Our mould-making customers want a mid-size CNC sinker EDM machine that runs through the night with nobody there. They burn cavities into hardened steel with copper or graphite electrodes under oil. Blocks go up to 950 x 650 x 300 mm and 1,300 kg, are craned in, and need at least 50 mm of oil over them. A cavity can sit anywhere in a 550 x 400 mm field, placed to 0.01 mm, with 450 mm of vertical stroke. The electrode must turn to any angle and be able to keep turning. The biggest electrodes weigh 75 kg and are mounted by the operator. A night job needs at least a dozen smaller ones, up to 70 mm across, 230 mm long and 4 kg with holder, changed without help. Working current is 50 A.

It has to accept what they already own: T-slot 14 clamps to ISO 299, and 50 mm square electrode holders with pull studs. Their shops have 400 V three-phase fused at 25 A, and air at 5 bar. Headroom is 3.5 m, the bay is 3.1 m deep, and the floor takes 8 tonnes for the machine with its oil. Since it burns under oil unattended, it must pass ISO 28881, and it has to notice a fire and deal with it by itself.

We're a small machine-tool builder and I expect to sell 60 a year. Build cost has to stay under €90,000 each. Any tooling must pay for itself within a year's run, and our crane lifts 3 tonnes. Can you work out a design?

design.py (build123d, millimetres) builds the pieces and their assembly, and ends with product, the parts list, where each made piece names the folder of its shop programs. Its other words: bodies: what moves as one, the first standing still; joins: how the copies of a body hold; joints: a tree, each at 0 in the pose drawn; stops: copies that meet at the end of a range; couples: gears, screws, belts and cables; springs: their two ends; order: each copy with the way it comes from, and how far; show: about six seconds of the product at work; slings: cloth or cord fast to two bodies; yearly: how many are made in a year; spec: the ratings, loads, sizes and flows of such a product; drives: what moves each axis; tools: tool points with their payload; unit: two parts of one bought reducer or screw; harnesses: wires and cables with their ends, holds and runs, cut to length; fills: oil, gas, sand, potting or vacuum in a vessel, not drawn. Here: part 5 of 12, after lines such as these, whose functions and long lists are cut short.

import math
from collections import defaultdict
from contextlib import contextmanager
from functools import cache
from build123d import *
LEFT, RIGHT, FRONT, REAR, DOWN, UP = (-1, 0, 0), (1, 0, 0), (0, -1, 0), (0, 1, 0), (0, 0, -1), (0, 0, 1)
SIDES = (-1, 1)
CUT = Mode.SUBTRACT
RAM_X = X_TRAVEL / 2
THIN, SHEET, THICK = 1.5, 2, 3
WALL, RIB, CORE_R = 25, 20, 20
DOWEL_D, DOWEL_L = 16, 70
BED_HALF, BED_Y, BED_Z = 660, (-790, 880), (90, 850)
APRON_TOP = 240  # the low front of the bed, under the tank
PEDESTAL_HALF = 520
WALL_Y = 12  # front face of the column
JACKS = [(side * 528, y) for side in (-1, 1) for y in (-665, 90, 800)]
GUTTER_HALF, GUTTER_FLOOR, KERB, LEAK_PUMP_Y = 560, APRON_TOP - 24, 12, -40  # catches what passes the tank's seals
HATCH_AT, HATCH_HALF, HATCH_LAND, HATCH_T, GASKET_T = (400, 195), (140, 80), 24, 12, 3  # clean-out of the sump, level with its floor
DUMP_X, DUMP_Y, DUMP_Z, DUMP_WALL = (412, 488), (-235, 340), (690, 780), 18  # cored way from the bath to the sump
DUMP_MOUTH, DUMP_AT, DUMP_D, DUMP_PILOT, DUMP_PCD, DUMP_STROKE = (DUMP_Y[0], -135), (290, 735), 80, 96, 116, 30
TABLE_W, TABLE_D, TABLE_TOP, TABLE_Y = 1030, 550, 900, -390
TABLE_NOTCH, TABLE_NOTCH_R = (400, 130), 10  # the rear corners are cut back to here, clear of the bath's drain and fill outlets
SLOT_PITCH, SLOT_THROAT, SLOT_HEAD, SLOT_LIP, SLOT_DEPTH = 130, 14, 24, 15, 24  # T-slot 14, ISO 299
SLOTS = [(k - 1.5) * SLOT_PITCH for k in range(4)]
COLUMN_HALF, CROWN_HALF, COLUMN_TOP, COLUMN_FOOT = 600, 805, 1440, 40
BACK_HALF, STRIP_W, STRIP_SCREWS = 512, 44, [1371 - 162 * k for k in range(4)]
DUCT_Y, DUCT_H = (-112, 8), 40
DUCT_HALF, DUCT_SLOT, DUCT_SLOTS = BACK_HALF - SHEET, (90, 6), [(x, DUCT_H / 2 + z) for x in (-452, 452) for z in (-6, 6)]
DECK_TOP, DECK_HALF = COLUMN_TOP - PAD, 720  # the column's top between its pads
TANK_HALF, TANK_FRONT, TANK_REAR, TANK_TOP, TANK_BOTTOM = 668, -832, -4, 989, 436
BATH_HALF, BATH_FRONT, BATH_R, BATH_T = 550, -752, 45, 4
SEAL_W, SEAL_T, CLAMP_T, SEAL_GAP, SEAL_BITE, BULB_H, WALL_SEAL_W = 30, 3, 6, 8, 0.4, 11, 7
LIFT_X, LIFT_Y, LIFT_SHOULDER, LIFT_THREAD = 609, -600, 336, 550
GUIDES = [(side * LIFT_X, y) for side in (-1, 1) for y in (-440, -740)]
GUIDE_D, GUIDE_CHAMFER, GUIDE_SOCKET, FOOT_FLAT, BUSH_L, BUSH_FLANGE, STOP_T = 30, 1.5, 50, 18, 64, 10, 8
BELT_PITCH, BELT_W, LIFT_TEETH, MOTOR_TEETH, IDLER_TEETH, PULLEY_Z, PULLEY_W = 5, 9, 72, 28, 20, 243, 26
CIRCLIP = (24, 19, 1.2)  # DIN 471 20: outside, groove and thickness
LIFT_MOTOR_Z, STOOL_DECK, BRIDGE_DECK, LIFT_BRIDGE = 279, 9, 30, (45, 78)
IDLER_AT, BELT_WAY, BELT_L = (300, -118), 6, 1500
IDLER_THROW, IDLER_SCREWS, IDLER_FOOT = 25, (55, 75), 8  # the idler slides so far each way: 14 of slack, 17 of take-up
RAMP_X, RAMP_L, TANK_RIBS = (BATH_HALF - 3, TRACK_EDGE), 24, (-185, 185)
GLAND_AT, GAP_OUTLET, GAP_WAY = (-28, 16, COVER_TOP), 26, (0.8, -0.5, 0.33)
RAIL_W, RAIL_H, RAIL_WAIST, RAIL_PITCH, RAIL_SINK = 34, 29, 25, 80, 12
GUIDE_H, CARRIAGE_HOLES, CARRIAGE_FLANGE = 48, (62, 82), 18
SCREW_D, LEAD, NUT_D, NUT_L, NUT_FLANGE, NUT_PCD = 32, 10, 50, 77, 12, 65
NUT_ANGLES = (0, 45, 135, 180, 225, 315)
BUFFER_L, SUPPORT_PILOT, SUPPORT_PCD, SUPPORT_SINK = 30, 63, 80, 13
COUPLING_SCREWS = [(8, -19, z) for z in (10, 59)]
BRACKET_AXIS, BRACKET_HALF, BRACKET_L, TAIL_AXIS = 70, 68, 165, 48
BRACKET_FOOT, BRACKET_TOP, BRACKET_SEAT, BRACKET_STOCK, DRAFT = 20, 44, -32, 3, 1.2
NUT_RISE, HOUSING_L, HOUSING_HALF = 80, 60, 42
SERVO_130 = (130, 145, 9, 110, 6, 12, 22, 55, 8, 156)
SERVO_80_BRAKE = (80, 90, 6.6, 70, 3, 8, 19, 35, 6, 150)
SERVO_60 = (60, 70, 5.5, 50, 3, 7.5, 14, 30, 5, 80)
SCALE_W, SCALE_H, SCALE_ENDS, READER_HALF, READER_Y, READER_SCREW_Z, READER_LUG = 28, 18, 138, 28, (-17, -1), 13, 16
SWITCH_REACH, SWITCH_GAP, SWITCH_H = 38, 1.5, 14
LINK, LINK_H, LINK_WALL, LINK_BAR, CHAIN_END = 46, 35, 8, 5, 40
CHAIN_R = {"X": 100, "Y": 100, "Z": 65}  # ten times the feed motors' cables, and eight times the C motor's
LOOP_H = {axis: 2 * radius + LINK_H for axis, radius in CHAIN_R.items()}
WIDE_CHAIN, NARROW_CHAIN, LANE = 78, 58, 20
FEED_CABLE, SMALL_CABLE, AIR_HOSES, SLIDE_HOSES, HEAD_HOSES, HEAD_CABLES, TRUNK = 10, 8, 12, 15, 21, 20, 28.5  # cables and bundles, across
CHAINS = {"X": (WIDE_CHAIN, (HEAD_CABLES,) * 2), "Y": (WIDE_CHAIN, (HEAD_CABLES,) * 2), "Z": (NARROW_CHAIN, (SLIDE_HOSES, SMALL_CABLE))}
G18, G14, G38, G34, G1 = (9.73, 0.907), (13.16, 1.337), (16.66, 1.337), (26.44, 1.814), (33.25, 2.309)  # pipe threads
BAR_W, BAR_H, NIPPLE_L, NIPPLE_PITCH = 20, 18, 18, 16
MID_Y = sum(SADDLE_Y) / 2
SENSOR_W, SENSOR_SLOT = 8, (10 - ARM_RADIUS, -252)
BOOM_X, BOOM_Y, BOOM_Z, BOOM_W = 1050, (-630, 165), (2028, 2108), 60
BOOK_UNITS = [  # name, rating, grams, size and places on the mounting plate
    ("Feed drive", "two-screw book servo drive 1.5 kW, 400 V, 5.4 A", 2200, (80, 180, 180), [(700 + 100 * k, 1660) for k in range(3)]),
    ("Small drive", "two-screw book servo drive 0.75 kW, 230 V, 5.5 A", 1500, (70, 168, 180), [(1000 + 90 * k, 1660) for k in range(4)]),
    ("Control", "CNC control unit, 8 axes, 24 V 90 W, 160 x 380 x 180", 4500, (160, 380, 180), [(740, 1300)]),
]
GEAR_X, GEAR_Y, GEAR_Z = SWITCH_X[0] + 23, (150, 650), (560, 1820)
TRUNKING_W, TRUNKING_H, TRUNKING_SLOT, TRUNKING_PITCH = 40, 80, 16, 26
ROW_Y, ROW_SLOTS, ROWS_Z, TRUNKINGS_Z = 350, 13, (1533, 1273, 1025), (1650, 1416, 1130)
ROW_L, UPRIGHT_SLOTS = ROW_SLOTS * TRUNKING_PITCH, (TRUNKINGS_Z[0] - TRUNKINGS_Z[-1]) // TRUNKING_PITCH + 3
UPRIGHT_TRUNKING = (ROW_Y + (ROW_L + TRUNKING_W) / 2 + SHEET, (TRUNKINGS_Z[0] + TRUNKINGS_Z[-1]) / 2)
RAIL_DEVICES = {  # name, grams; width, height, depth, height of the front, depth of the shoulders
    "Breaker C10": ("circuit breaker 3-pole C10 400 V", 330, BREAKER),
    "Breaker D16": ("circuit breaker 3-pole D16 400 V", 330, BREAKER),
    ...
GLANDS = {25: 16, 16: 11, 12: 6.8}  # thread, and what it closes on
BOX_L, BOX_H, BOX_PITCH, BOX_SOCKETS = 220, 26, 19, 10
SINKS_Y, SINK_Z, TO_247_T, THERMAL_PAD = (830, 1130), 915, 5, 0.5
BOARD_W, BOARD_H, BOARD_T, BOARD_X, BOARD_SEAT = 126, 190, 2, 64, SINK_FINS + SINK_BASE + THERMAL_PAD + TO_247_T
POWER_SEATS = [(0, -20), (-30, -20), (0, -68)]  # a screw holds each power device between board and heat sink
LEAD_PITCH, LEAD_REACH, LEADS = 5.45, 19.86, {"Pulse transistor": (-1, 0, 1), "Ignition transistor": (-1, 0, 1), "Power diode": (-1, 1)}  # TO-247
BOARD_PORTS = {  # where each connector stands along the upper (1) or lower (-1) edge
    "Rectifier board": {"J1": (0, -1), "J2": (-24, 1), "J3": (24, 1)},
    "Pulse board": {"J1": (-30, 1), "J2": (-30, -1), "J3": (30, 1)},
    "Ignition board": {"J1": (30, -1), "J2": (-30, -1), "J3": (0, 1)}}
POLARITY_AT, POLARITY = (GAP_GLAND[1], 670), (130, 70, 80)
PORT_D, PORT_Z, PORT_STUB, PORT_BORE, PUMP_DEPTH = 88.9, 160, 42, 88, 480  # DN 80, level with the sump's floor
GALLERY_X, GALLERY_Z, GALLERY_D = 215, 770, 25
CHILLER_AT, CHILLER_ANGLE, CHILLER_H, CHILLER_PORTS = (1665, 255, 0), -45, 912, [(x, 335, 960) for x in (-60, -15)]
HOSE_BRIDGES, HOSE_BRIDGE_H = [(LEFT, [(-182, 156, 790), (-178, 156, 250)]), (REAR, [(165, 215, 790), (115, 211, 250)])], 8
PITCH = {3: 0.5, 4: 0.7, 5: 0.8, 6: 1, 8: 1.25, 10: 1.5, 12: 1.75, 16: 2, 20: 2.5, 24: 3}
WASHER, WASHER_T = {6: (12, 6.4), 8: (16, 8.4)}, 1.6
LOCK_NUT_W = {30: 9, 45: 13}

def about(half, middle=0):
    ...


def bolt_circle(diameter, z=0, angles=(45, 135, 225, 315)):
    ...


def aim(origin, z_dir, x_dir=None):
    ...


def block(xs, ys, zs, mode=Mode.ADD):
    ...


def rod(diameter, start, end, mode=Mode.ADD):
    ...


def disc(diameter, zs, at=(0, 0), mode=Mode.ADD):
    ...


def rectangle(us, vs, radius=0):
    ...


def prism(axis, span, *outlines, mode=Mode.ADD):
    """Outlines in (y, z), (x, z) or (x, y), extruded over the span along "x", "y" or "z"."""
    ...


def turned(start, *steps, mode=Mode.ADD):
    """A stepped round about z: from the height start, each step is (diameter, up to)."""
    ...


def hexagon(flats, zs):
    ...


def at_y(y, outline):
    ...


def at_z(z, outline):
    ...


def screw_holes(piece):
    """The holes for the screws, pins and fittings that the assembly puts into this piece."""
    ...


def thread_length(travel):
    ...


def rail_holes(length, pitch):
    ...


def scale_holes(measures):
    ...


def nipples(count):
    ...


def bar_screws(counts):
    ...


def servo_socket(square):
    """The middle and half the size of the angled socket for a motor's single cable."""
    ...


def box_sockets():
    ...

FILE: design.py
@cache
def make_field_box():
    with BuildPart() as box:
        prism("z", (0, 6), rectangle(about(BOX_L / 2), about(15), 6))
        prism("z", (6, BOX_H - 4), rectangle(about(BOX_L / 2 - 13), about(15), 3))
        for x in box_sockets():
            disc(12, (0, BOX_H), (x, 0))
        screw_holes("Field box")
    return box.part


@cache
def make_power_case(device):
    """TO-247 on its tab, about its hole, with its leads bent up through the board."""
    (near, far), top = about(0.3, LEAD_REACH), TO_247_T + BOARD_T + 1
    with BuildPart() as case:
        block(about(7.95), (-6.15, 14.8), (0, TO_247_T))
        disc(3.6, (0, TO_247_T), mode=CUT)
        for k in LEADS[device]:
            prism("x", about(0.6, k * LEAD_PITCH), [(14.8, 2), (far, 2, 1.2), (far, top), (near, top), (near, 2.6, 0.6), (14.8, 2.6)])
    return case.part


def make_bridge():
    with BuildPart() as bridge:
        prism("z", (0, THERMAL_PAD + TO_247_T), rectangle(about(17.5), (-15, 10), 1))
        screw_holes("Bridge")
    return bridge.part


def make_thermal_pad():
    with BuildPart() as pad:
        block((-42, 14), (-80, 0), (0, THERMAL_PAD))
        for at in POWER_SEATS:
            disc(3.2, (0, THERMAL_PAD), at, CUT)
    return pad.part


def make_polarity_contactor():
    width, height, depth = POLARITY
    with BuildPart() as contactor:
        block(about(width / 2 + 14), about(14), (0, THICK))
        prism("z", (0, depth - 24), rectangle(about(width / 2), about(height / 2), 4))
        for x in about(width / 4):  # coils
            disc(48, (0, depth), (x, 0))
        screw_holes("Polarity contactor")
    return contactor.part


def make_gap_connector():
    with BuildPart() as connector:
        turned(-12, (16, 0), (22, 20))
        fillet(connector.edges().group_by(Axis.Z)[-1], 5)
        rod(15, (0, 0, 10), Vector(0, 0, 10) + Vector(GAP_WAY) * GAP_OUTLET)
    return connector.part


@cache
def make_reed_switch():
    with BuildPart() as switch:
        block((-16, -10), about(3), about(11))
        block((-11, 4), about(10), about(4))  # clip
        prism("z", about(4), [(5, -8.65), (-8.65, -8.65, 8.6), (-8.65, 8.65, 8.6), (5, 8.65)], mode=CUT)
    return switch.part


def make_gripper_sensor():
    with BuildPart() as sensor:
        prism("z", (0, 4), rectangle(about(13), about(SENSOR_W / 2 - 0.05), 1))
        screw_holes("Gripper sensor")
    return sensor.part


def make_nut():
    with BuildPart() as nut:
        hexagon(10, (0, 5.2))
        disc(6, (0, 5.2), mode=CUT)
    return nut.part


def make_transformer():
    with BuildPart() as transformer:
        block(about(130), about(270), (0, 10))
        block(about(65), about(240), (10, 420))
        prism("z", (90, 335), *[rectangle(about(110), about(78, y), 30) for y in (-162, 0, 162)])
        block(about(25), (-235, -20), (420, 460))  # terminals
        screw_holes("Transformer")
    return transformer.part


@cache
def make_pump():
    with BuildPart() as pump:
        turned(-PUMP_DEPTH, (136, 56 - PUMP_DEPTH), (70, 0), (180, 10), (101, 74), (156, 290))
        fillet(pump.edges().group_by(Axis.Z)[-1], 8)
        rod(52, (0, 0, 37), (95, 0, 37))
        rod(G1[0], (75, 0, 37), (95, 0, 37), CUT)  # outlet G1
        disc(54, (-PUMP_DEPTH, 10 - PUMP_DEPTH), mode=CUT)
        block(about(32), (-114, -70), (150, 214))
        screw_holes("Pump")
    return pump.part


@cache
def make_filter_knob():
    with BuildPart() as knob:
        turned(0, (36, 25), (80, 48))
        with Locations((0, 0, 36)), PolarLocations(45, 6):
            Cylinder(14, 26, mode=CUT)
        disc(16, (0, 36), mode=CUT)
    return knob.part


def make_chiller():
    top = CHILLER_H
    with BuildPart() as chiller:
        prism("z", (700, top), rectangle(about(182), about(215), 4))
        block((-178, 140), (-170, 211), (60, 700))
        with Locations((-19, 20, 30)), GridLocations(260, 320, 2, 2):
            Cylinder(22, 60)
        with Locations((0, 95, top)), GridLocations(54, 1, 6, 1):  # air outlet
            Box(48, 200, 8, mode=CUT)
        block((25, 130), (-215, -207), (735, 800), CUT)  # controller
        block((-160, 120), (-170, -164), (140, 660), CUT)  # air filter
        block((-110, 60), (211, 355), (500, top - 5))  # pump case
        for x, y, z in CHILLER_PORTS:
            disc(30, (top - 5, z), (x, y))
        for side in SIDES:  # lifting lugs
            prism("x", (side * 177, side * 180), [(140, top), (140, top + 45, 20), (190, top + 45, 20), (190, top)])
        rod(22, (-182, 165, top + 22), (182, 165, top + 22), CUT)
        rod(50, (182, -170, 865), (215, -170, 865))
        with Locations(*[aim(at, facing, DOWN) for facing, points in HOSE_BRIDGES for at in points]):
            block(about(12), about(4), (0, HOSE_BRIDGE_H))
            block(about(6), about(4), (0, HOSE_BRIDGE_H - SHEET), CUT)
    return chiller.part


@cache
def make_parallel():
    with BuildPart() as parallel:
        block(about(25), about(225), (0, 50))
        for y in range(-190, 191, 63):
            rod(28, (-25, y, 25), (25, y, 25), CUT)
    return parallel.part


@cache
def make_riser_block():
    with BuildPart() as riser:
        block(about(25), about(50), (0, 152))
        for z in range(20, 140, 28):
            rod(16, (0, -50, z), (0, -25, z), CUT)
            for y in (-10, 25):
                rod(16, (-25, y, z), (25, y, z), CUT)
    return riser.part


def make_workpiece():
    with BuildPart() as work:
        block(about(125), about(27), (0, 55))
    return work.part


@cache
def make_step_clamp():
    """A strap with its washer and nut, on a step block and packing."""
    with BuildPart() as clamp:
        block((45, 145), about(38), (0, 137))
        block((52, 122), about(28), (137, 210))
        prism("y", about(13), [(55, 210), (120, 210), (120, 320), (112, 320)])
        block((-55, 100), about(16), (257, 275))
        turned(275, (36, 279), (21, 291))
        disc(12, (250, 291), mode=CUT)
        for x in (70, 120):
            for z in (30, 95):
                rod(12, (x, -38, z), (x, 38, z), CUT)
    return clamp.part


@cache
def make_t_bolt():
    with BuildPart() as bolt:
        block(about(11), about(11), (-SLOT_LIP - 8, -SLOT_LIP))
        disc(12, (-SLOT_LIP, 320))
    return bolt.part


# ---------------------------------------------------------------- Assembly, in the fitter's order

PIECES, AT, BODIES, BODY_OF = {}, defaultdict(list), defaultdict(list), {}
FASTENINGS, PORTS, JOINS, ORDER, HARNESSES = [], defaultdict(list), [], [[]], []
WHITE, DARK, BLACK, YELLOW = "#dcddd7 paint", "#3a3d45 paint", "#1d1e22 paint", "#d6cc62 paint"
IRON, SHEET_STEEL, MILD, C45, STAINLESS, ALUMINIUM = "cast iron GJL-300", "steel DC01", "mild steel S235", "steel C45", "stainless steel 304", "aluminium 6061-T6"
MACHINE, RAM = Location(), Pos(RAM_X, 0, 0)
MOTORS, NUTS, SHARED_MOTORS = {}, {}, {"X": "Feed", "Y": "Feed", "C": "Small", "Swing": "Small"}


def made(material, finish):
    return {"material": material, "finish": finish}


def bought(name, material, finish, grams, *threads, **words):
    return {"bought": name, "material": material, "finish": finish, "grams": grams, "threads": list(threads), **words}


def thread(male, diameter, pitch, start, end):
    return {"male": male, "d": diameter, "pitch": pitch, "from": [0, 0, start], "to": [0, 0, end]}


def way_of(place, way):
    return [round(v, 6) for v in (place * Pos(way)).position - place.position]


def point_of(place, point=(0, 0, 0)):
    return [round(v, 4) for v in (place * Pos(point)).position]


def place_of(copy):
    piece, _, number = copy.rpartition("-")
    return AT[piece][int(number) - 1]


def copy_of(piece, kind, place=MACHINE, body="frame"):
    PIECES.setdefault(piece, dict(kind) if "bought" in kind else {"folder": piece.lower().replace(" ", "_"), **kind})
    AT[piece].append(place)
    copy = f"{piece}-{len(AT[piece])}"
    BODIES[body].append(copy)
    BODY_OF[copy] = body
    return copy


def put(*copies, way=None, travel=None, **words):
    ORDER[-1].append({"put": list(copies), **({"from": list(way), "travel": travel} if way else {}), **words})


def fit(piece, kind, place=MACHINE, way=None, travel=None, body="frame", **joins):
    """Puts one copy in its place, coming from way; joins name what it is welded, glued or pressed to."""
    copy = copy_of(piece, kind, place, body)
    put(copy, way=way, travel=travel)
    JOINS.extend([copy, other, how] for how, others in joins.items() for other in ([others] if isinstance(others, str) else others))
    return copy


def screws(size, length, points, way, through, into, place=MACHINE, sink=0, button=False, grip=0, clear=0, singly=False):
    """Screws whose heads bear at the points and look toward way. sink is the depth of a counterbore, grip the length
    before the thread of a bought part, and clear how much further out they start; singly puts them in one by one."""
    piece = f"{'Button' if button else 'Cap'} screw M{size}x{length}"
    kind = {"bought": f"{'ISO7380' if button else 'ISO4762'} M{size}x{length}", "finish": "zinc steel" if button else "blackened steel"}
    seats = [place * aim(point, way) for point in points]
    FASTENINGS.append((size, length, seats, [through] if isinstance(through, str) else through, into, sink))
    copies = [copy_of(piece, kind, seat, BODY_OF[into]) for seat in seats]
    for batch in zip(copies) if singly else [copies]:
        put(*batch, way=way_of(place, way), travel=length + sink + clear + 2)
    host, _, number = into.rpartition("-")
    if "bought" in PIECES[host] and number == "1":
        holes = [AT[host][0].inverse() * seat for seat in seats]
        PIECES[host]["threads"] = PIECES[host]["threads"] + [
            {"male": False, "d": size, "pitch": PITCH[size], "from": point_of(hole, (0, 0, -grip)), "to": point_of(hole, (0, 0, -length))} for hole in holes]


def by_way_of(*moves):
    """The last step's way, from its place outward, in several straight moves."""
    ORDER[-1][-1] = {"put": ORDER[-1][-1]["put"], "path": [list(move) for move in moves]}


def washers(size, points, way, host, place=MACHINE):
    """Lays washers on the points, and returns where the screws' heads bear."""
    kind = {"bought": f"ISO7089 M{size}", "finish": "zinc steel"}
    put(*[copy_of(f"Washer M{size}", kind, place * aim(point, way), BODY_OF[host]) for point in points], way=way_of(place, way), travel=60)
    return [Vector(point) + Vector(way) * WASHER_T for point in points]


def port(host, place, *steps):
    """A hole in the host, from the place inward, in steps of (diameter, depth)."""
    PORTS[host].append((place, steps))


def stud(size, length):
    return thread(True, *size, -length, 0)


def screw_in(piece, kind, place, host, *beyond, travel=20, wall=0):
    """Screws a fitting into its port, which goes on beyond the thread in the steps given, or is tapped through a wall."""
    male = kind["threads"][0]
    port(host, place, (male["d"], wall or round(3 * male["pitch"] - male["from"][2])), *beyond)
    return fit(piece, kind, place, way_of(place, UP), travel, BODY_OF[host])


def lifting_holes(host, size, points):
    """Tapped holes for eye bolts."""
    threads = PIECES[host.rpartition("-")[0]].setdefault("threads", [])
    for x, y, z in points:
        port(host, place_of(host) * Pos(x, y, z), (size, 2 * size))
        threads.append({"male": False, "d": size, "pitch": PITCH[size], "from": [x, y, z], "to": [x, y, z - 1.4 * size]})


def dowels(points, way, through, into, place=MACHINE, piece="Dowel", length=DOWEL_L):
    """Pins in holes that are reamed through all the pieces; their ends lie flush at the points."""
    for seat in (place * aim(point, way) for point in points):
        for host in (*through, into):
            port(host, seat, (DOWEL_D, length + 2))
        fit(piece, {"bought": f"ISO2338 {DOWEL_D}x{length}"}, seat * Pos(0, 0, -length), way, length + 5, BODY_OF[into], press=into)


def stop_pin(piece, sizes, y, host):
    """Its upper end lies under the boom, which keeps it in."""
    diameter, length, radius = sizes
    kind = bought(f"hardened dowel pin {diameter} m6 x {length}, steel, ISO 8734", "bearing steel 100Cr6", "ground steel", round(0.0062 * diameter**2 * length, 1))
    fit(piece, kind, Pos(BOOM_X + radius, y, BOOM_Z[0] - length), UP, length + 5, "boom", press=host)


def cover_screws(points, way, through, into, place=MACHINE):  # thin sheet is tapped as it is, 2.5 turns at least, without drawn collars
    screws(5, 10, points, way, through, into, place, button=True)


@contextmanager
def unit(name, way, travel):
    """What is built aside and then put in as one."""
    ORDER.append([])
    yield
    steps = ORDER.pop()
    ORDER[-1].append({"group": name, "steps": steps})
    put(f"@{name}", way=way, travel=travel)


def ring_nut(size, place, panel, body="frame"):
    """Holds a device in its panel, from behind."""
    kind = bought(f"ring nut M{size} x 1.5", "brass", "nickel", round(0.4 * size + 1), thread(False, size, 1.5, 0, 5))
    fit(f"Ring nut M{size}", kind, place * Pos(0, 0, -panel - 5), way_of(place, DOWN), 50, body)


COVER, DARK_SHEET, CASTING, BLACK_STEEL = made(SHEET_STEEL, WHITE), made(SHEET_STEEL, DARK), made(IRON, DARK), made(C45, "blackened steel")
GUIDE = "profile rail and carriage 35, flanged, 49.5 kN"


def rail(piece, length, place, host):
    copy = fit(piece, bought(GUIDE, "bearing steel", "ground steel", round(6.3 * length)), place, way_of(place, UP), 60, BODY_OF[host])
    screws(8, 30, [(x, 0, RAIL_H - RAIL_SINK) for x in rail_holes(length, RAIL_PITCH)], UP, copy, host, place, RAIL_SINK)


def carriage(place, host):
    copy = fit("Carriage", bought(GUIDE, "bearing steel", "ground steel", 1560), place, way_of(place, DOWN), 60, BODY_OF[host])
    holes = [(a * CARRIAGE_HOLES[0] / 2, b * CARRIAGE_HOLES[1] / 2, GUIDE_H - CARRIAGE_FLANGE) for a in SIDES for b in SIDES]
    screws(8, 30, holes, DOWN, copy, host, place)
    return copy


def linear_scale(measures, place, reader_at, host, reader_body):
    name = "sealed linear scale slim, 0.1 micron, absolute, 5 V"
    case = copy_of(f"Linear scale {measures}", bought(name, "aluminium and glass", "aluminium", round(0.4 * (measures + SCALE_ENDS))), place, BODY_OF[host])
    reader = copy_of("Reading head", bought(name, "zinc", "grey paint", 81), place * Pos(reader_at, 0, 0), reader_body)
    put(case, reader, way=way_of(place, UP), travel=30)
    screws(4, 30, scale_holes(measures), UP, case, host, place, button=True)
    return reader


def reader_screws(reader, host, reach=READER_LUG, sink=0):
    grip = reach - sink
    points = [(side * 20, READER_Y[0] - grip, READER_SCREW_Z) for side in SIDES]
    screws(5, 10 * math.ceil(grip / 10 + 0.7), points, FRONT, host, reader, place_of(reader), sink, grip=grip)

def limit_switch(place, host, piece="Limit switch", reach=SWITCH_REACH):
    kind = bought(f"inductive sensor M12 x 1, {int(reach + 12)} long, flush, 4 mm, 24 V, with its nut", "brass", "nickel", reach // 2 + 9, stud((12, 1), reach - 1))
    screw_in(piece, kind, place, host, travel=reach + 2)


def energy_chain(axis, links, place, host, carrier, way, travel, step=None):
    """A chain between two end brackets; returns for each lane its two clamps, and between them the length of a line.
    The chain and its fixed end may go in at an earlier step."""
    width, length = CHAINS[axis][0], sum(links) * LINK + math.pi * CHAIN_R[axis]
    name, clamps = f"energy chain 25 x {width}, pitch {LINK}, radius {CHAIN_R[axis]}, with clamping end brackets", []
    fit(f"{axis} energy chain", bought(name, "PA6", "black plastic", round(length * width / 75)), place, way, travel, BODY_OF[host])
    first = len(ORDER[-1]) - 1
    seats = place * Pos(-links[0] * LINK, 0, 0), place * Pos(-links[1] * LINK, 0, LOOP_H[axis]) * Rot(180, 0, 0)
    for hand, piece, seat, into in zip((1, -1), CHAIN_ENDS[axis], seats, (host, carrier)):
        end = fit(piece, bought(name, "PA6", "black plastic", width), seat, way_of(seat, UP), 20, BODY_OF[into])
        screws(5, 10, [(-14, side * (width / 2 - 9), LINK_BAR) for side in SIDES], UP, end, into, seat, button=True, clear=LINK_H)
        clamps.append([{"by": end, "at": point_of(seat, (6 - CHAIN_END, side * LANE, LINK_H / 2)), "along": way_of(seat, RIGHT), "after": end} for side in SIDES[::hand]])
    if step:
        ORDER[-1][step:first + 3] = ORDER[-1][first:first + 3] + ORDER[-1][step:first]
    return [(fixed, round(length + 2 * (CHAIN_END - 6)), moving) for fixed, moving in zip(*clamps)]


def spout(copy, point, way, by="fitting", **words):
    """Where a hose or a plug ends on this copy."""
    return {"on": copy, "by": by, "at": point_of(place_of(copy), point), "out": way_of(place_of(copy), way), "after": copy, **words}


def rear_terminals(copy, point, way):
    """Screw terminals in a unit's foot, wired before it is screwed on."""
    return {key: value for key, value in spout(copy, point, way, "screw").items() if key != "after"}


def fitting(piece, place, host, *beyond, wall=0):
    name, grams, size, length, tail, ways = FITTINGS[piece]
    copy = screw_in(piece, bought(name, "brass", "nickel", grams, stud(size, length)), place, host, *beyond, wall=wall)
    return [spout(copy, Vector(way) * (size[0] + tail / 2) + (0, 0, size[0]), way) for way in ways]


def distributor(piece, name, counts, place, host):
    """Returns the spouts of its two rows."""
    copy = fit(piece, bought(name, "brass", "brass", 50 * max(counts) + 110), place, way_of(place, UP), 45, BODY_OF[host])
    screws(5, 30, bar_screws(counts), UP, copy, host, place)
    return [[spout(copy, (x, side * (BAR_W / 2 + NIPPLE_L), BAR_H / 2), (0, side, 0)) for x in nipples(count)] for side, count in zip(SIDES, counts)]


def tie(host, at, facing, way, diameter, wall=0):
    """A tie that holds a line, which runs along way, on a mount at this point of the host."""
    place = place_of(host) * aim(at, facing, way)
    mount = screw_in("Tie mount", bought("screw-in cable tie mount M6", "PA6", "black plastic", 1.2, stud((6, 1), 8)), place, host, travel=10, wall=wall)
    return {"tie": mount, "at": point_of(place, (0, 0, 8 + diameter / 2)), "along": way_of(place, RIGHT), "after": mount}


def lace(host, at, facing, way, diameter, wall=5):
    """A tie through two holes in a sheet, round the bridge between them."""
    place = place_of(host) * aim(at, facing, way)
    for side in SIDES:
        port(host, place * Pos(0, side * 7, 0), (6, wall))
    return {"tie": host, "at": point_of(place, (0, 0, diameter / 2 + 0.5)), "along": way_of(place, RIGHT)}


def panel_mount(piece, kind, place, host, wall):
    size = kind["threads"][0]["d"]
    port(host, place, (size + 0.5, wall))
    copy = fit(piece, kind, place, way_of(place, UP), 20)
    ring_nut(size, place, wall)
    return copy


def earth_stud(place, host):
    """Its nut leaves room for a ring terminal."""
    copy = fit("Earth stud", bought("weld stud M6 x 14", MILD, "copper", 3, thread(True, 6, 1, 1, 14)), place, way_of(place, UP), 10, BODY_OF[host], weld=host)
    fit("Earth nut", {"bought": "ISO4032 M6", "finish": "zinc steel"}, place * Pos(0, 0, 2), way_of(place, UP), 15, BODY_OF[host])
    return copy


def earth_ring(copy, height, way):
    """A ring terminal on a stud or under a screw's head, whose wire leaves toward way."""
    return spout(copy, (0, 0, height), way_of(place_of(copy).inverse(), way), "ring M6", row=way_of(place_of(copy), UP))


def gland(size, place, host, inward=False, wall=0, beyond=()):
    """A gland that grips a cable, which leaves the host there or enters it. In thin sheet it has a nut."""
    piece = f"Gland M{size}"
    kind = bought(f"cable gland M{size} x 1.5, closed on {GLANDS[size]:g}", "PA6", "black plastic", round(size**2 / 32), stud((size, 1.5), 8))
    copy = panel_mount(piece, kind, place, host, wall) if 0 < wall <= THICK else screw_in(piece, kind, place, host, *beyond, wall=wall)
    return {"by": copy, "at": point_of(place, (0, 0, 11)), "along": way_of(place, DOWN if inward else UP), "after": copy}


def socket(copy, point, way, plug="M8 4"):
    port(copy, place_of(copy) * aim(point, way), (8, 6))
    return spout(copy, point, way, plug, keyed="numbered sleeves", fitted_in_place=True)


def terminals(copy, point, way, count, pitch, row=RIGHT):
    """A row of clamps that take ferrules."""
    for k in range(count):
        port(copy, place_of(copy) * aim(Vector(point) + Vector(row) * pitch * (k - (count - 1) / 2), way), (min(8, round(0.6 * pitch)), 8))
    return spout(copy, point, way, "ferrule", row=way_of(place_of(copy), row), pitch=pitch)


def poles(copy, side, count=3, pitch=None, offset=0, tier=0):
    """The clamps on the upper (1) or lower (-1) side of a device on a rail, with their screws on its shoulder."""
    width, height, _, _, shoulder = RAIL_DEVICES[copy.rpartition("-")[0]][2]
    pitch = pitch or round(width / count, 1)
    for k in range(0 if tier else count):
        port(copy, place_of(copy) * Pos(offset + pitch * (k - (count - 1) / 2), side * (height / 2 - 5), shoulder), (min(6, round(0.6 * pitch)), 4))
    return terminals(copy, (offset, side * height / 2, 28 + 26 * tier), (0, side, 0), count, pitch)


def on_plate(x, y, z):
    return aim((x, y, z), RIGHT, REAR)


def device_row(place, host, *devices, shift=0):
    """A rail, and the devices that snap onto it side by side."""
    hat = fit("DIN rail", bought(f"top-hat rail 35 x 7.5, {ROW_L} long", "steel", "zinc steel", round(0.37 * ROW_L)), place, RIGHT, 20)
    cover_screws([(x, 0, 1) for x in about(ROW_L / 2 - 40)], UP, hat, host, place)
    copies, edge = [], shift - sum(RAIL_DEVICES[device][2][0] for device in devices) / 2
    for device in devices:
        name, grams, (width, *_) = RAIL_DEVICES[device]
        kind = bought(name, "PA6-GF30 V0", "#8fb53a plastic" if device == "Earth terminal" else "light grey plastic", grams)
        copies.append(fit(device, kind, place * Pos(edge + width / 2, 0, 0), RIGHT, 10, snap=hat))
        edge += width
    return copies


def field_box(place, host):
    """Returns its sockets: the bus at both ends, and eight for sensors and valves between."""
    kind = bought("fieldbus box IP67, 24 V, 8 sockets M8 for inputs or outputs of 3 A, bus M12 in and out", "PA6", "dark grey plastic", 230)
    copy = fit("Field box", kind, place, way_of(place, UP), 30, BODY_OF[host])
    screws(5, 16, [(x, 0, 6) for x in about(BOX_L / 2 - 7)], UP, copy, host, place, clear=BOX_H)
    return [socket(copy, (x, 0, BOX_H), UP, "M8 4" if 0 < k < BOX_SOCKETS - 1 else "M12 5") for k, x in enumerate(box_sockets())]


def board_end(copy, ref):
    x, side = BOARD_PORTS[copy.rpartition("-")[0]][ref]
    return {"board": copy, "ref": ref, "at": point_of(place_of(copy), (x, side * (BOARD_H / 2 + 5), BOARD_T + 5)), "out": [0, 0, side]}


def harness(name, after):
    """Each tie is closed, and each end put on, at the step that fits its piece."""
    HARNESSES.append({"name": name, "after": after, "ends": {}, "holds": {}, "runs": [], "wires": [], "cables": []})


def node_name(node):
    kind = "end" if "out" in node else "hold"
    nodes = HARNESSES[-1][kind + "s"]
    name = next((name for name, known in nodes.items() if known == node), f"{kind}{len(nodes) + 1}")
    nodes[name] = node
    return name


def free_length(start, points, end):
    places = [Vector(point) for point in (start["at"], *points, end["at"])]
    ways = []
    for node, k, beside in ((start, 0, 1), (end, -1, -2)):
        way = Vector(node.get("out") or node["along"])
        places[k] += way * PLUGS.get(node.get("by", "tie").split()[0], 0)
        ways.append(way if "out" in node or way.dot(places[beside] - places[k]) > 0 else -way)
    chords = [(b - a).normalized() for a, b in zip(places, places[1:])]
    ways, length = [ways[0], *[(a + b).normalized() for a, b in zip(chords, chords[1:])], -ways[1]], 0
    for a, b, out, into in zip(places, places[1:], ways, ways[1:]):
        reach = min(100, 0.37 * (b - a).length)
        length += Edge.make_bezier(a, a + out * reach, b - into * reach, b).length
    return math.ceil(length)


def lead(*way, **words):
    """Runs of the last harness, from spout to spout by holds and points; a number is a length in an energy chain, a word a cover."""
    runs, stations = HARNESSES[-1]["runs"], [k for k, item in enumerate(way) if isinstance(item, dict)]
    for a, b in zip(stations, stations[1:]):
        between, ends = [item for item in way[a + 1:b] if not isinstance(item, str)], (node_name(way[a]), node_name(way[b]))
        if all({run["via"][0], run["via"][-1]} != set(ends) for run in runs):
            cover = {"cover": way[a + 1]} if isinstance(way[a + 1], str) else {}
            chained = any(isinstance(item, int) for item in between)
            course = between if chained else (free_length(way[a], between, way[b]), *map(list, between))
            runs.append({"via": [ends[0], *course, ends[1]], **({"chain": True} if chained else cover), **words})


def lay(kind, *way, laid=False, **words):
    """A hose or cable; laid: its ends are on runs that are there already."""
    if not laid:
        lead(*way)
    HARNESSES[-1]["cables"].append({"kind": kind[0], "d": kind[1], "from": node_name(way[0]), "to": node_name(way[-1]), **words})


def cable(kind, cores, *way, **words):
    """Cores are (net, colour, amps) in the order of the pins, and None for a pin that stays free."""
    lay(kind, *way, cores=[[core[0], str(pin), str(pin), *core[1:]] for pin, core in enumerate(cores, 1) if core], **words)


def wires(size, cores, start, end, first=(1, 1)):
    """Single wires between two ends whose runs are there already, from their first pins on."""
    for k, (net, colour, amps) in enumerate(cores):
        HARNESSES[-1]["wires"].append([net, *[f"{node_name(node)}.{pin + k}" for node, pin in zip((start, end), first)], f"{size:g} mm2 {colour}", amps])


def phases(name, amps, earth=False):
    return [(f"{name} L{k}".strip(), colour, amps) for k, colour in enumerate(("brown", "black", "grey"), 1)] + [EARTH] * earth


def low_voltage(amps, name="+24V"):
    return [(name, "red", amps), ("0V", "blue", amps)]


def signals(name, *lines, amps=0.05):
    return [(f"{name} {line}", colour, amps) for line, colour in zip(lines, ("white", "brown", "green", "yellow", "grey", "pink", "violet", "black"))]


def stop_channels(name):
    return signals(name, "11", "12", "21", "22")


def field_cable(name, *way, second=None, load=0, kind=None):
    """From a field box to a sensor, or to a load of so many amps; second names a further signal."""
    cores = [None if load else ("+24V", "brown", 0.05), second and (second, "white", 0.05), ("0V", "blue", load or 0.05), (name, "black", load or 0.05)]
    cable(kind or (LOAD_CABLE if load > 1 else SENSOR_CABLE), cores, *way)


def bus_cable(amps, *way):
    cable(BUS_CABLE, [None, *low_voltage(amps), ("CAN H", "white 0.25 mm2", 0.05), ("CAN L", "green 0.25 mm2", 0.05)], *way)


def arch(start, end, height):
    """The way of a short link between two ends that look the same way."""
    return start, tuple((Vector(start["at"]) + Vector(end["at"])) / 2 + Vector(start["out"]) * height), end


def through_trunking(ends, mouth):
    """Leads each end through the nearest slot into its row's trunking, along that, and up the upright one to its mouth."""
    x = GEAR_X + TRUNKING_H / 2
    upright = [{"at": [x, UPRIGHT_TRUNKING[0], z + TRUNKING_PITCH], "along": list(UP)} for z in TRUNKINGS_Z[:-1]]
    for row, z in enumerate(TRUNKINGS_Z, 1):
        slots = [(max(round((end["at"][1] - ROW_Y) / TRUNKING_PITCH), -(ROW_SLOTS // 2)), end) for end in ends if 0 < end["out"][2] * (z - end["at"][2]) < 160]
        second, nodes = sorted(slot for slot, _ in slots)[1], {}
        for slot, end in slots:
            pair = max(slot, second) // 2
            node = nodes.setdefault(pair, {"at": [x, ROW_Y + (2 * pair + 2) * TRUNKING_PITCH, z], "along": list(REAR)})
            lead(end, (x, ROW_Y + slot * TRUNKING_PITCH, z - end["out"][2] * TRUNKING_W / 2), node)
        lead(*[nodes[k] for k in sorted(nodes)], **{"in": f"Trunking-{row}"})
        corner = upright[row - 1:row] or [*[(x, UPRIGHT_TRUNKING[0], z + k * TRUNKING_PITCH) for k in (1, 3)], upright[-1]]
        lead(nodes[max(nodes)], (x, UPRIGHT_TRUNKING[0] - TRUNKING_W / 2, z), *corner, **{"in": "Upright trunking-1"})
    lead(*upright[::-1], **{"in": "Upright trunking-1"})
    lead(upright[0], mouth)


def tied(*way):
    """The same way, bundled by ties after each of its holds."""
    return [part for item in way for part in ((item, "ties") if isinstance(item, dict) else (item,))]


def servo_cable(axis, drive, way, out, square=SERVO_60[0], mouth=None, brake=False):
    """One cable takes power, encoder data and the brake from a drive to its motor, whose socket looks toward out."""
    plug, size, diameter, amps = ("M23 8", 1, FEED_CABLE, 5.4) if square > 100 else ("M17 8", 0.75, SMALL_CABLE, 5 if square > 60 else 1.6)
    cores = [("U", "brown", amps), ("V", "black", amps), ("W", "grey", amps), ("PE", "green-yellow", 0), ("D+", "white 0.34 mm2", 0.2), ("D-", "blue 0.34 mm2", 0.2),
             *[("B+", "red 0.34 mm2", 0.8), ("B-", "violet 0.34 mm2", 0.8)] * brake]
    middle, half = servo_socket(square)
    width, _, depth = next(row[3] for row in BOOK_UNITS if drive.startswith(row[0]))
    lay((f"4x{size:g} screened hybrid chain cable 600 V", diameter), spout(drive, (depth - 6, -width / 5, -25), RIGHT, "pluggable 5.08 8", row=list(UP), keyed="coding pins"), *way,
        spout(MOTORS[axis][0], mouth or middle + Vector(out) * half, out, plug),
        cores=[[net if net == "PE" else f"{axis} {net}", str(pin), str(pin), colour, load] for pin, (net, colour, load) in enumerate(cores, 1)])


def on_ram(*points):
    return [point_of(RAM, point) for point in points]


def nut_mount(piece, rise, place, host):
    copy = fit(piece, BLACK_STEEL, place, way_of(place, FRONT), 60, BODY_OF[host])
    screws(10, 35, [(side * 54, rise - 20, z) for side in SIDES for z in (14, HOUSING_L - 14)], FRONT, copy, host, place)
    return copy


def tail_support(datum, travel, host):
    place = datum * Pos(0, 0, thread_length(travel) + 7.5)
    copy = fit("Tail support", bought(BF25, C45, "blackened steel", 1272), place, way_of(datum, REAR), 200, BODY_OF[host])
    screws(10, 90, [(side * 42.5, 22, 0) for side in SIDES], REAR, copy, host, place)


def ball_screw(axis, length, datum, nut_place, nut_body, body, way=None, travel=None):
    name = "heavy ball screw and nut 32 x 10, ground, 48 kN"
    screw = copy_of(f"{axis} screw", bought(name, "bearing steel", "bright steel", round(5.6 * length + 400), thread(True, 25, 1.5, -65, -47)), datum, body)
    nut = NUTS[body] = copy_of("Ball nut", bought(name, "bearing steel", "grey steel", 827), nut_place, nut_body)
    put(screw, nut, way=way, travel=travel)
    return screw, nut


def fixed_support(datum, bracket, body):
    housing = copy_of("Fixed support", bought(FK25, C45, "blackened steel", 960), datum, BODY_OF[bracket])
    rings = copy_of("Fixed support rings", bought(FK25, "bearing steel", "ground steel", 164, thread(False, 25, 1.5, -61, -47)), datum, body)
    put(housing, rings, way=way_of(datum, DOWN), travel=170)
    screws(8, 30, bolt_circle(SUPPORT_PCD, SUPPORT_SINK - 59), DOWN, housing, bracket, datum, SUPPORT_SINK)


def servo(axis, name, grams, sizes, place, host, body, length):
    piece = f"{SHARED_MOTORS.get(axis, axis)} motor"
    motor = copy_of(piece, bought(name, "aluminium and steel", "black paint", grams[0]), place, BODY_OF[host])
    shaft = copy_of(f"{piece} shaft", bought(name, C45, "steel", grams[1]), place, body)
    MOTORS[axis] = [motor, shaft]
    put(motor, shaft, way=way_of(place, DOWN), travel=sizes[7] + 5)
    screws(int(sizes[2] - 0.5), length, bolt_circle(sizes[1], -sizes[5]), DOWN, motor, host, place, grip=sizes[5], clear=sizes[9])
    return shaft


def feed_drive(axis, travel, datum, nut_place, housing, host, plugs, *bearing_way, brake=False):
    """Screw, buffers, bearings, coupling and servo; the datum is the screw's shoulder, with z toward its tail."""
    body, length, back, on = f"{axis.lower()} screw", thread_length(travel), way_of(datum, DOWN), way_of(datum, UP)
    buffer = bought("urethane buffer ring 32 x 48 x 30", "rubber PU", "black rubber", 36)
    with unit(f"{axis} screw", back, length + 100):
        screw, nut = ball_screw(axis, length, datum, nut_place, BODY_OF[housing], body)
        fit("Buffer", buffer, datum, back, 130, body, press=screw)
        fit("Buffer", buffer, datum * Pos(0, 0, length - BUFFER_L), on, 60, body, press=screw)
    screws(8, 25, bolt_circle(NUT_PCD, -NUT_FLANGE, NUT_ANGLES), DOWN, nut, housing, nut_place)
    fit("Tail bearing", bought(BF25, "bearing steel", "ground steel", 134), datum * Pos(0, 0, length + 7.5), body=body, press=screw)
    by_way_of(*bearing_way)
    bracket = fit("Motor bracket", made(IRON, DARK), datum, back, 180, BODY_OF[host])
    screws(10, 35, [(side * 46, BRACKET_FOOT - BRACKET_AXIS, z) for side in SIDES for z in (-80, -130)], REAR, bracket, host, datum, 2)
    fixed_support(datum, bracket, body)
    with unit(f"{axis} coupling", back, 110):
        place = datum * Pos(0, 0, -137) * Rot(0, 0, plugs)
        kind = bought("bellows coupling 30 N m, 55 x 69, bores 20 and 22", "aluminium hubs, stainless steel bellows", "aluminium", 345)
        coupling = fit("Coupling", kind, place, body=body, clamp=screw)
        screws(6, 20, COUPLING_SCREWS, RIGHT, [], coupling, place, grip=8.5, clear=12)
    name = "single-cable servo motor, flange 130, 1.5 kW, 2000 rpm" + ", brake" * brake
    shaft = servo(axis, name, (5829 + 1900 * brake, 690), SERVO_130, datum * Pos(0, 0, -BRACKET_L) * Rot(0, 0, plugs), bracket, body, 25)
    JOINS.append([coupling, shaft, "clamp"])


def bearing(piece, name, grams, place, housing, body):
    outer = copy_of(f"{piece} outer ring", bought(name, "bearing steel 100Cr6", "ground steel", grams[0]), place, BODY_OF[housing])
    inner = copy_of(f"{piece} inner ring", bought(name, "bearing steel 100Cr6", "ground steel", grams[1]), place, body)
    put(outer, inner, way=way_of(place, UP), travel=55)
    JOINS.append([outer, housing, "press"])
    return inner


def bearing_pair(housing, place, body, bore, heights):
    piece, name, grams = {50: ("Spindle bearing", "angular contact bearing 7010, 50 x 80 x 16, 15 deg, P4, ceramic balls, sealed both sides", (117, 143)),
                          30: ("Changer bearing", "angular contact bearing 7206, 30 x 62 x 16, 40 deg, sealed both sides", (90, 110))}[bore]
    back_to_back = Pos(0, 0, heights[0] + 16) * Rot(180, 0, 0), Pos(0, 0, heights[1])
    return [bearing(piece, name, grams, place * seat, housing, body) for seat in back_to_back]


def nut_thread(bore, heights):
    return thread(True, bore, 1.5, heights[1] + 16, heights[1] + 16 + LOCK_NUT_W[bore])


def lock_nut(bore, heights, place, body):
    width = LOCK_NUT_W[bore]
    nut = bought(f"lock nut KMK{bore // 5} with clamping insert, M{bore} x 1.5", "steel", "blackened steel", round(0.23 * bore * width), thread(False, bore, 1.5, 0, width))
    fit(f"Lock nut M{bore}", nut, place * Pos(0, 0, heights[1] + 16), UP, 50, body)


def cartridge(housing, shaft, place, body, heights):
    """A shaft that hangs in two bearings, set against each other by a lock nut."""
    rings = bearing_pair(housing, place, body, 30, heights)
    copy = fit(shaft, {**BLACK_STEEL, "threads": [nut_thread(30, heights)]}, place, DOWN, 220, body, press=rings)
    lock_nut(30, heights, place, body)
    return copy


FK25, BF25 = "fixed screw support FK25, flange 98, pilot 63", "free screw support BF25, block 106 x 80, axis 48 high"
CHAIN_ENDS = {"X": ("Chain end",) * 2, "Y": ("Chain end",) * 2, "Z": ("Z chain bracket", "Z chain driver")}
PLUGS = {"M23": 64, "M17": 52, "M12": 40, "M8": 30, "M5": 24, "JST": 3.5, "RJ45": 22, "pluggable": 10, "ferrule": 5, "ring": 11, "screw": 2}  # how far each stands out
EARTH = ("PE", "green-yellow", 0)
SENSOR_CABLE, LOAD_CABLE, BUS_CABLE = ("4x0.25 PUR cable", 4.7), ("3x0.5 PUR cable", 5), ("4x0.75 screened chain bus cable", 7)
SCALE_CABLE, TWIST_CABLE, ARM_CABLE = ("8x0.14 screened chain cable", 4.5), ("4x0.34 robot cable", 4.7), ("3x0.14 robot cable", 2.6)
GRIPPER_CABLE, TWIN_LEAD = ("4x0.14 robot cable", 2.8), ("2x0.14 robot cable", 2.4)
FLOAT_CABLE = ("4x0.5 robot cable", GLANDS[12])  # its gland in the tank's floor seals on it
MOTOR_CABLE, DRIVE_BUS = ("4x1.5 PUR cable 600 V", 8), ("4x0.34 screened bus cable", 5)
POWER_CASES = {  # name, grams, height above the heat sink
    "Bridge": ("three-phase bridge rectifier 800 V 40 A, flat insulated case 35 x 25", 9, 0),
    "Pulse transistor": ("MOSFET 200 V 130 A, TO-247", 6, THERMAL_PAD),
    "Ignition transistor": ("MOSFET 900 V 11 A, TO-247", 6, THERMAL_PAD),
    "Power diode": ("fast diode 600 V 60 A, TO-247", 6, THERMAL_PAD),
}
FITTINGS = {  # name, grams, thread, its length, tail, the ways that the tails point
    "Push-in elbow": ("push-in swivel elbow G1/8", 18, G18, 6, 14, (RIGHT,)),
    "Cylinder elbow": ("push-in swivel elbow G3/8", 40, G38, 8, 11, (RIGHT,)),
    "Air nipple": ("push-in fitting M5, for hose 4", 3, (5, 0.8), 4, 8, (UP,)),
    "Hose elbow": ("hose elbow G3/4, tail 19", 190, G34, 12, 19, (RIGHT,)),
    "Hose tail": ("hose tail G1, tail 25", 330, G1, 18, 25, (UP,)),
    "Pump tee": ("hose tee G1, two tails 19", 460, G1, 18, 19, (RIGHT, UP)),
}


def o_ring(bore, cord, place, way, travel=10, body="frame", **joins):  # its own spring keeps it in its groove
    fit(f"O-ring {bore}x{cord}", {"bought": f"ORING {bore}x{cord}", "material": "rubber NBR"}, place, way, travel, body, **joins)


# All screws in drives, guides and moving pieces are set with medium thread locker, and all pipe threads with sealant.
# Rubber buffers and grommets are pushed on by hand, clinch nuts are swaged in, and the nozzle hose and the main switch's block clip on

# Bed, column and table
bed = fit("Bed", CASTING)
for x, y in JACKS:
    fit("Levelling jack", bought("levelling jack 68 x 68, stud M30 x 2, 2500 kg", "steel", WHITE, 2700, thread(True, 30, 2, BED_Z[0], BED_Z[0] + 36)), Pos(x, y, 0), DOWN, 40)
column = fit("Column", CASTING, way=UP, travel=100)
screws(20, 70, [(side * (BED_HALF - 30), y, BED_Z[1] + COLUMN_FOOT) for side in SIDES for y in range(100, 800, 230)], UP, column, bed)
dowels([(side * (BED_HALF - 30), MID_Y + side * 230, BED_Z[1] + COLUMN_FOOT) for side in SIDES], UP, [column], bed)
lifting_holes(bed, 24, [(side * x, y, z) for side in SIDES for x, y, z in ((585, 720, BED_Z[1]), (600, -330, APRON_TOP))])
lifting_holes(column, 24, [(a * 560, MID_Y + b * 180, DECK_TOP) for a in SIDES for b in SIDES])
coupler_ties = [tie(column, (x, 56, DECK_TOP), UP, LEFT, 16) for x in (610, 460)]
# The column, the ends of the floor seal and of its clamp, the tracks and the back plate are bedded in oil-proof sealant
kind = bought("P-seal strip NBR 60, hollow bulb 10, flange 22 x 3 with upstand 2.4 x 6, 2560 long", "rubber NBR", "black rubber", 390)
seal = fit("Floor seal", kind, Pos(0, 0, BED_Z[1] - CLAMP_T - SEAL_T), UP, 30)
BRIGHT_STAINLESS = made(STAINLESS, "stainless steel")
with unit("seal clamp", UP, 60):
    clamp = fit("Seal clamp", BRIGHT_STAINLESS, Pos(0, 0, BED_Z[1] - CLAMP_T))
    for side in SIDES:
        fit("Seal ramp", BRIGHT_STAINLESS, Pos(side * sum(RAMP_X) / 2, 0, BED_Z[1] - CLAMP_T), DOWN, 10, weld=clamp)
screws(5, 16, at_z(BED_Z[1], [(side * (BATH_HALF - 19), y) for side in SIDES for y in range(-696, 0, 170)] + [(x, BATH_FRONT + 19) for x in range(-425, 426, 170)]),
       UP, [clamp, seal], bed, button=True)
plate = fit("Back plate", made(STAINLESS, "#5b5754 paint"), way=FRONT, travel=30)
cover_screws(at_y(WALL_Y - THICK, [(side * (BACK_HALF - 8), z) for side in SIDES for z in (STRIP_SCREWS[0], 915)]), FRONT, plate, column)
for side in SIDES:
    place = Pos(side * (BACK_HALF + STRIP_W / 2), 0, 0)
    track = fit("Seal track", made("phenolic laminate", "#66544a plastic"), place, FRONT, 12)
    floors = at_y(WALL_Y - 4.5, [(0, z) for z in STRIP_SCREWS])
    for floor in floors:
        port(track, place * aim(floor, FRONT) * Pos(0, 0, 5.5), (13, 5.5))
    screws(6, 16, washers(6, floors, FRONT, column, place), FRONT, track, column, place, button=True, clear=4)
with unit("fill duct", FRONT, 30):
    duct = fit("Fill duct", BRIGHT_STAINLESS, Pos(0, 0, BED_Z[1]))
    for side in SIDES:
        fit("Duct cap", BRIGHT_STAINLESS, Pos(side * (DUCT_HALF + SHEET / 2), 0, BED_Z[1]), (side, 0, 0), 10, weld=duct)
port(bed, Pos(GALLERY_X, sum(DUCT_Y) / 2, BED_Z[1]), (GALLERY_D - 1, BED_Z[1] - GALLERY_Z))
port(bed, aim((GALLERY_X, BED_Y[1], GALLERY_Z), REAR), (GALLERY_D, BED_Y[1] - sum(DUCT_Y) / 2 + 14))
screws(6, 16, [(x, sum(DUCT_Y) / 2, BED_Z[1] + SHEET) for x in (-480, 0, 480)], UP, duct, bed, sink=DUCT_H - SHEET)
strainer = fit("Drain strainer", BRIGHT_STAINLESS, Pos(sum(DUMP_X) / 2, sum(DUMP_MOUTH) / 2, BED_Z[1]), UP, 20)
cover_screws([(0, y, SHEET) for y in about(61)], UP, strainer, bed, place_of(strainer))
# The drain valve empties the full bath in about 70 seconds
place, name = aim((BED_HALF, *DUMP_AT), RIGHT, UP), f"flanged poppet valve insert DN{DUMP_D}, NBR faced, self-locking actuator 24 V 20 W, 200 N, stroke {DUMP_STROKE}"
dump_valve = copy_of("Drain valve", bought(name, "aluminium and steel", "grey paint", 1600), place)
MOTORS["Drain"] = [dump_valve, copy_of("Drain poppet", bought(name, "rubber NBR", "black rubber", 350), place, "drain poppet")]
put(*MOTORS["Drain"], way=RIGHT, travel=170)
screws(6, 20, bolt_circle(DUMP_PCD, 10, (0, 120, 240)), UP, dump_valve, bed, place, clear=110)
HATCH = aim((-BED_HALF, *HATCH_AT), LEFT, FRONT)
gasket = fit("Sump gasket", made("rubber NBR", "black rubber"), HATCH, LEFT, 20)
place = HATCH * Pos(0, 0, 0.8 * GASKET_T)
sump_cover = fit("Sump cover", made(MILD, DARK), place, LEFT, 20)
screws(8, 25, [(a * (HATCH_HALF[0] + HATCH_LAND / 2), b * (HATCH_HALF[1] + HATCH_LAND / 2), HATCH_T) for a in (-1, 0, 1) for b in SIDES], UP, [sump_cover, gasket], bed, place)
DRAIN_COCK = bought("drain cock M22 x 1.5 with sealing washer and hose tail 19", "brass", "nickel", 170, stud((22, 1.5), 12))
screw_in("Drain cock", DRAIN_COCK, place * Pos(70, 12 - HATCH_HALF[1], HATCH_T) * Rot(0, 0, 90), sump_cover, wall=HATCH_T)
kind = bought("solenoid oil pump 24 V 18 W, 0.5 L/min, runs dry, check valve, inlet G1/4, push-in 6", "brass", "black plastic", 190, stud(G14, 10))
leak_pump = screw_in("Leak pump", kind, aim((BED_HALF, LEAK_PUMP_Y, GUTTER_FLOOR + 5), RIGHT, UP), bed, (8, BED_HALF - GUTTER_HALF + 3))
leak_return, = fitting("Push-in elbow", aim((BED_HALF, 75, 530), RIGHT, DOWN), bed, (6, WALL + 3))
table = fit("Table", made(IRON, "ground steel"), Pos(0, TABLE_Y, TABLE_TOP), UP, 100)
screws(8, 30, [(x, TABLE_Y + y, TABLE_TOP - SLOT_DEPTH - 9) for x in (-480, -330, 0, 330, 480) for y in SLOTS[:3 if abs(x) > TABLE_NOTCH[0] else 4]],
       UP, table, bed, sink=SLOT_DEPTH + 9)

# Tank lift: two ball screws, belted to one braked servo
for x, y in GUIDES:
    with unit(f"guide rod {len(AT['Guide rod']) + 1}", UP, 40):
        foot = fit("Guide foot", {**BLACK_STEEL, "threads": [thread(True, 16, 2, -30, 0)]}, Pos(x, y, APRON_TOP))
        fit("Guide rod", made("hardened shaft steel", "ground steel"), Pos(x, y), UP, GUIDE_SOCKET + 5, press=foot)
    PIECES["Bed"].setdefault("threads", []).append({"male": False, "d": 16, "pitch": 2, "from": [x, y, APRON_TOP], "to": [x, y, APRON_TOP - 30]})
with unit("lift motor", UP, 50):
    stool = fit("Lift motor stool", BLACK_STEEL, Pos(0, LIFT_Y, APRON_TOP))
    shaft = servo("Lift", "single-cable servo motor, flange 80, 0.75 kW, 3000 rpm, brake", (2506, 374), SERVO_80_BRAKE, aim((0, LIFT_Y, LIFT_MOTOR_Z), DOWN, RIGHT), stool, "lift motor", 16)
    fit("Motor pulley", bought(f"timing pulley HTD 5M, {MOTOR_TEETH} teeth, keyed bore 19", "steel", "steel", 230), aim((0, LIFT_Y, PULLEY_Z + PULLEY_W), DOWN, RIGHT), DOWN, 40, "lift motor", press=shaft)
for side in SIDES:
    screws(8, 65, [(side * 28, y, LIFT_MOTOR_Z) for y in about(60, LIFT_Y)], UP, stool, bed)
    by_way_of((0, 0, 70), (side * 150, 0, 0), (0, -300, 0))
lift_nuts = []
for side, body in zip(SIDES, ("left lift screw", "right lift screw")):
    axis = Pos(side * LIFT_X, LIFT_Y, 0)
    with unit(body, UP, 100):
        bracket = fit("Lift bracket", BLACK_STEEL, axis * Pos(0, 0, APRON_TOP))
        screw, nut = ball_screw("Lift", LIFT_THREAD, axis * Pos(0, 0, LIFT_SHOULDER), axis * Pos(0, 0, TANK_BOTTOM), "tank", body, UP, 100)
        fixed_support(axis * Pos(0, 0, LIFT_SHOULDER), bracket, body)
        fit("Lift pulley", bought(f"timing pulley HTD 5M, {LIFT_TEETH} teeth, no flanges, keyed bore 20", "aluminium", "aluminium", 660), axis * Pos(0, 0, PULLEY_Z), DOWN, 40, body, press=screw)
        fit("Circlip", bought("circlip DIN 471 20 x 1.2", "spring steel", "blackened steel", 1.4, flexible=True), axis * Pos(0, 0, PULLEY_Z - CIRCLIP[2]), DOWN, 10, body, snap=screw)
    screws(10, 90, [(a * 28, b * (LIFT_BRIDGE[1] + 15), LIFT_SHOULDER - 22) for a in SIDES for b in SIDES], UP, bracket, bed, axis, 20)
    lift_nuts.append((nut, axis))

for side, place in zip(SIDES, (Pos(0, LIFT_Y, PULLEY_Z + 2.5 + BELT_W) * Rot(0, 180, 0), Pos(0, LIFT_Y, PULLEY_Z + 14.5))):
    axis, name = Pos(side * IDLER_AT[0], LIFT_Y + IDLER_AT[1], 0), f"belt tensioner HTD 5M, ball-bearing idler of {IDLER_TEETH} teeth on a slotted foot"
    hub = copy_of("Idler hub", bought(name, "steel", "zinc steel", 240), axis)
    put(hub, copy_of("Idler pulley", bought(name, "steel", "steel", 65), axis * Pos(0, 0, PULLEY_Z), ("left idler", "right idler")[side > 0]), way=UP, travel=40)
    screws(8, 25, [(0, y, APRON_TOP - BELT_WAY + IDLER_FOOT) for y in IDLER_SCREWS], UP, hub, bed, axis)
    by_way_of((0, 0, 70), (0, -300, 0))
    # The belt is endless, and is slipped under its pulleys while the idler is slack
    put(copy_of("Lift belt", bought(f"timing belt round-tooth 5 mm, 9 wide, oil-proof, steel cords, endless, {BELT_L} long", "rubber PU", "black rubber", 62), place), in_place="wound")
for size, _, seats, through, _, _ in FASTENINGS:  # under the table's overhang, these are tapped through from below
    for x, y, _ in (seat.position for seat in seats if through and through[0].startswith(("Lift motor stool", "Idler hub"))):
        port(bed, aim((x, y, GUTTER_FLOOR - WALL), DOWN), (size, APRON_TOP - GUTTER_FLOOR + WALL))
lift_ties = [*[tie(bed, (x, y, 305), RIGHT, FRONT, SMALL_CABLE) for x, y in ((BED_HALF, 780), (BED_HALF, 430), (BED_HALF, 80), (PEDESTAL_HALF, -170), (PEDESTAL_HALF, -440))],
             tie(bed, (400, -520, 305), FRONT, LEFT, SMALL_CABLE)]
float_ties = [tie(bed, (-BED_HALF, y, z), LEFT, way, FLOAT_CABLE[1]) for y, z, way in ((800, 790, FRONT), (330, 640, FRONT), (40, 560, DOWN))]
gap_ties = [tie(bed, (BED_HALF, y, 600), RIGHT, FRONT, GLANDS[25]) for y in (720, 300)]
valve_ties = [tie(bed, (BED_HALF, y, z), RIGHT, FRONT, size) for y, z, size in ((700, 760, 8), (250, 435, SENSOR_CABLE[1]))]
screws(8, 25, [(BED_HALF + THIN, 70, 600)], RIGHT, [], bed)  # takes the work's return cable
return_screw = ORDER[-1][-1]["put"][0]
screws(6, 16, [(BED_HALF - 15, BED_Y[1] + 1, 790)], REAR, [], bed)  # takes the bed's protective wire
bond_screw = ORDER[-1][-1]["put"][0]
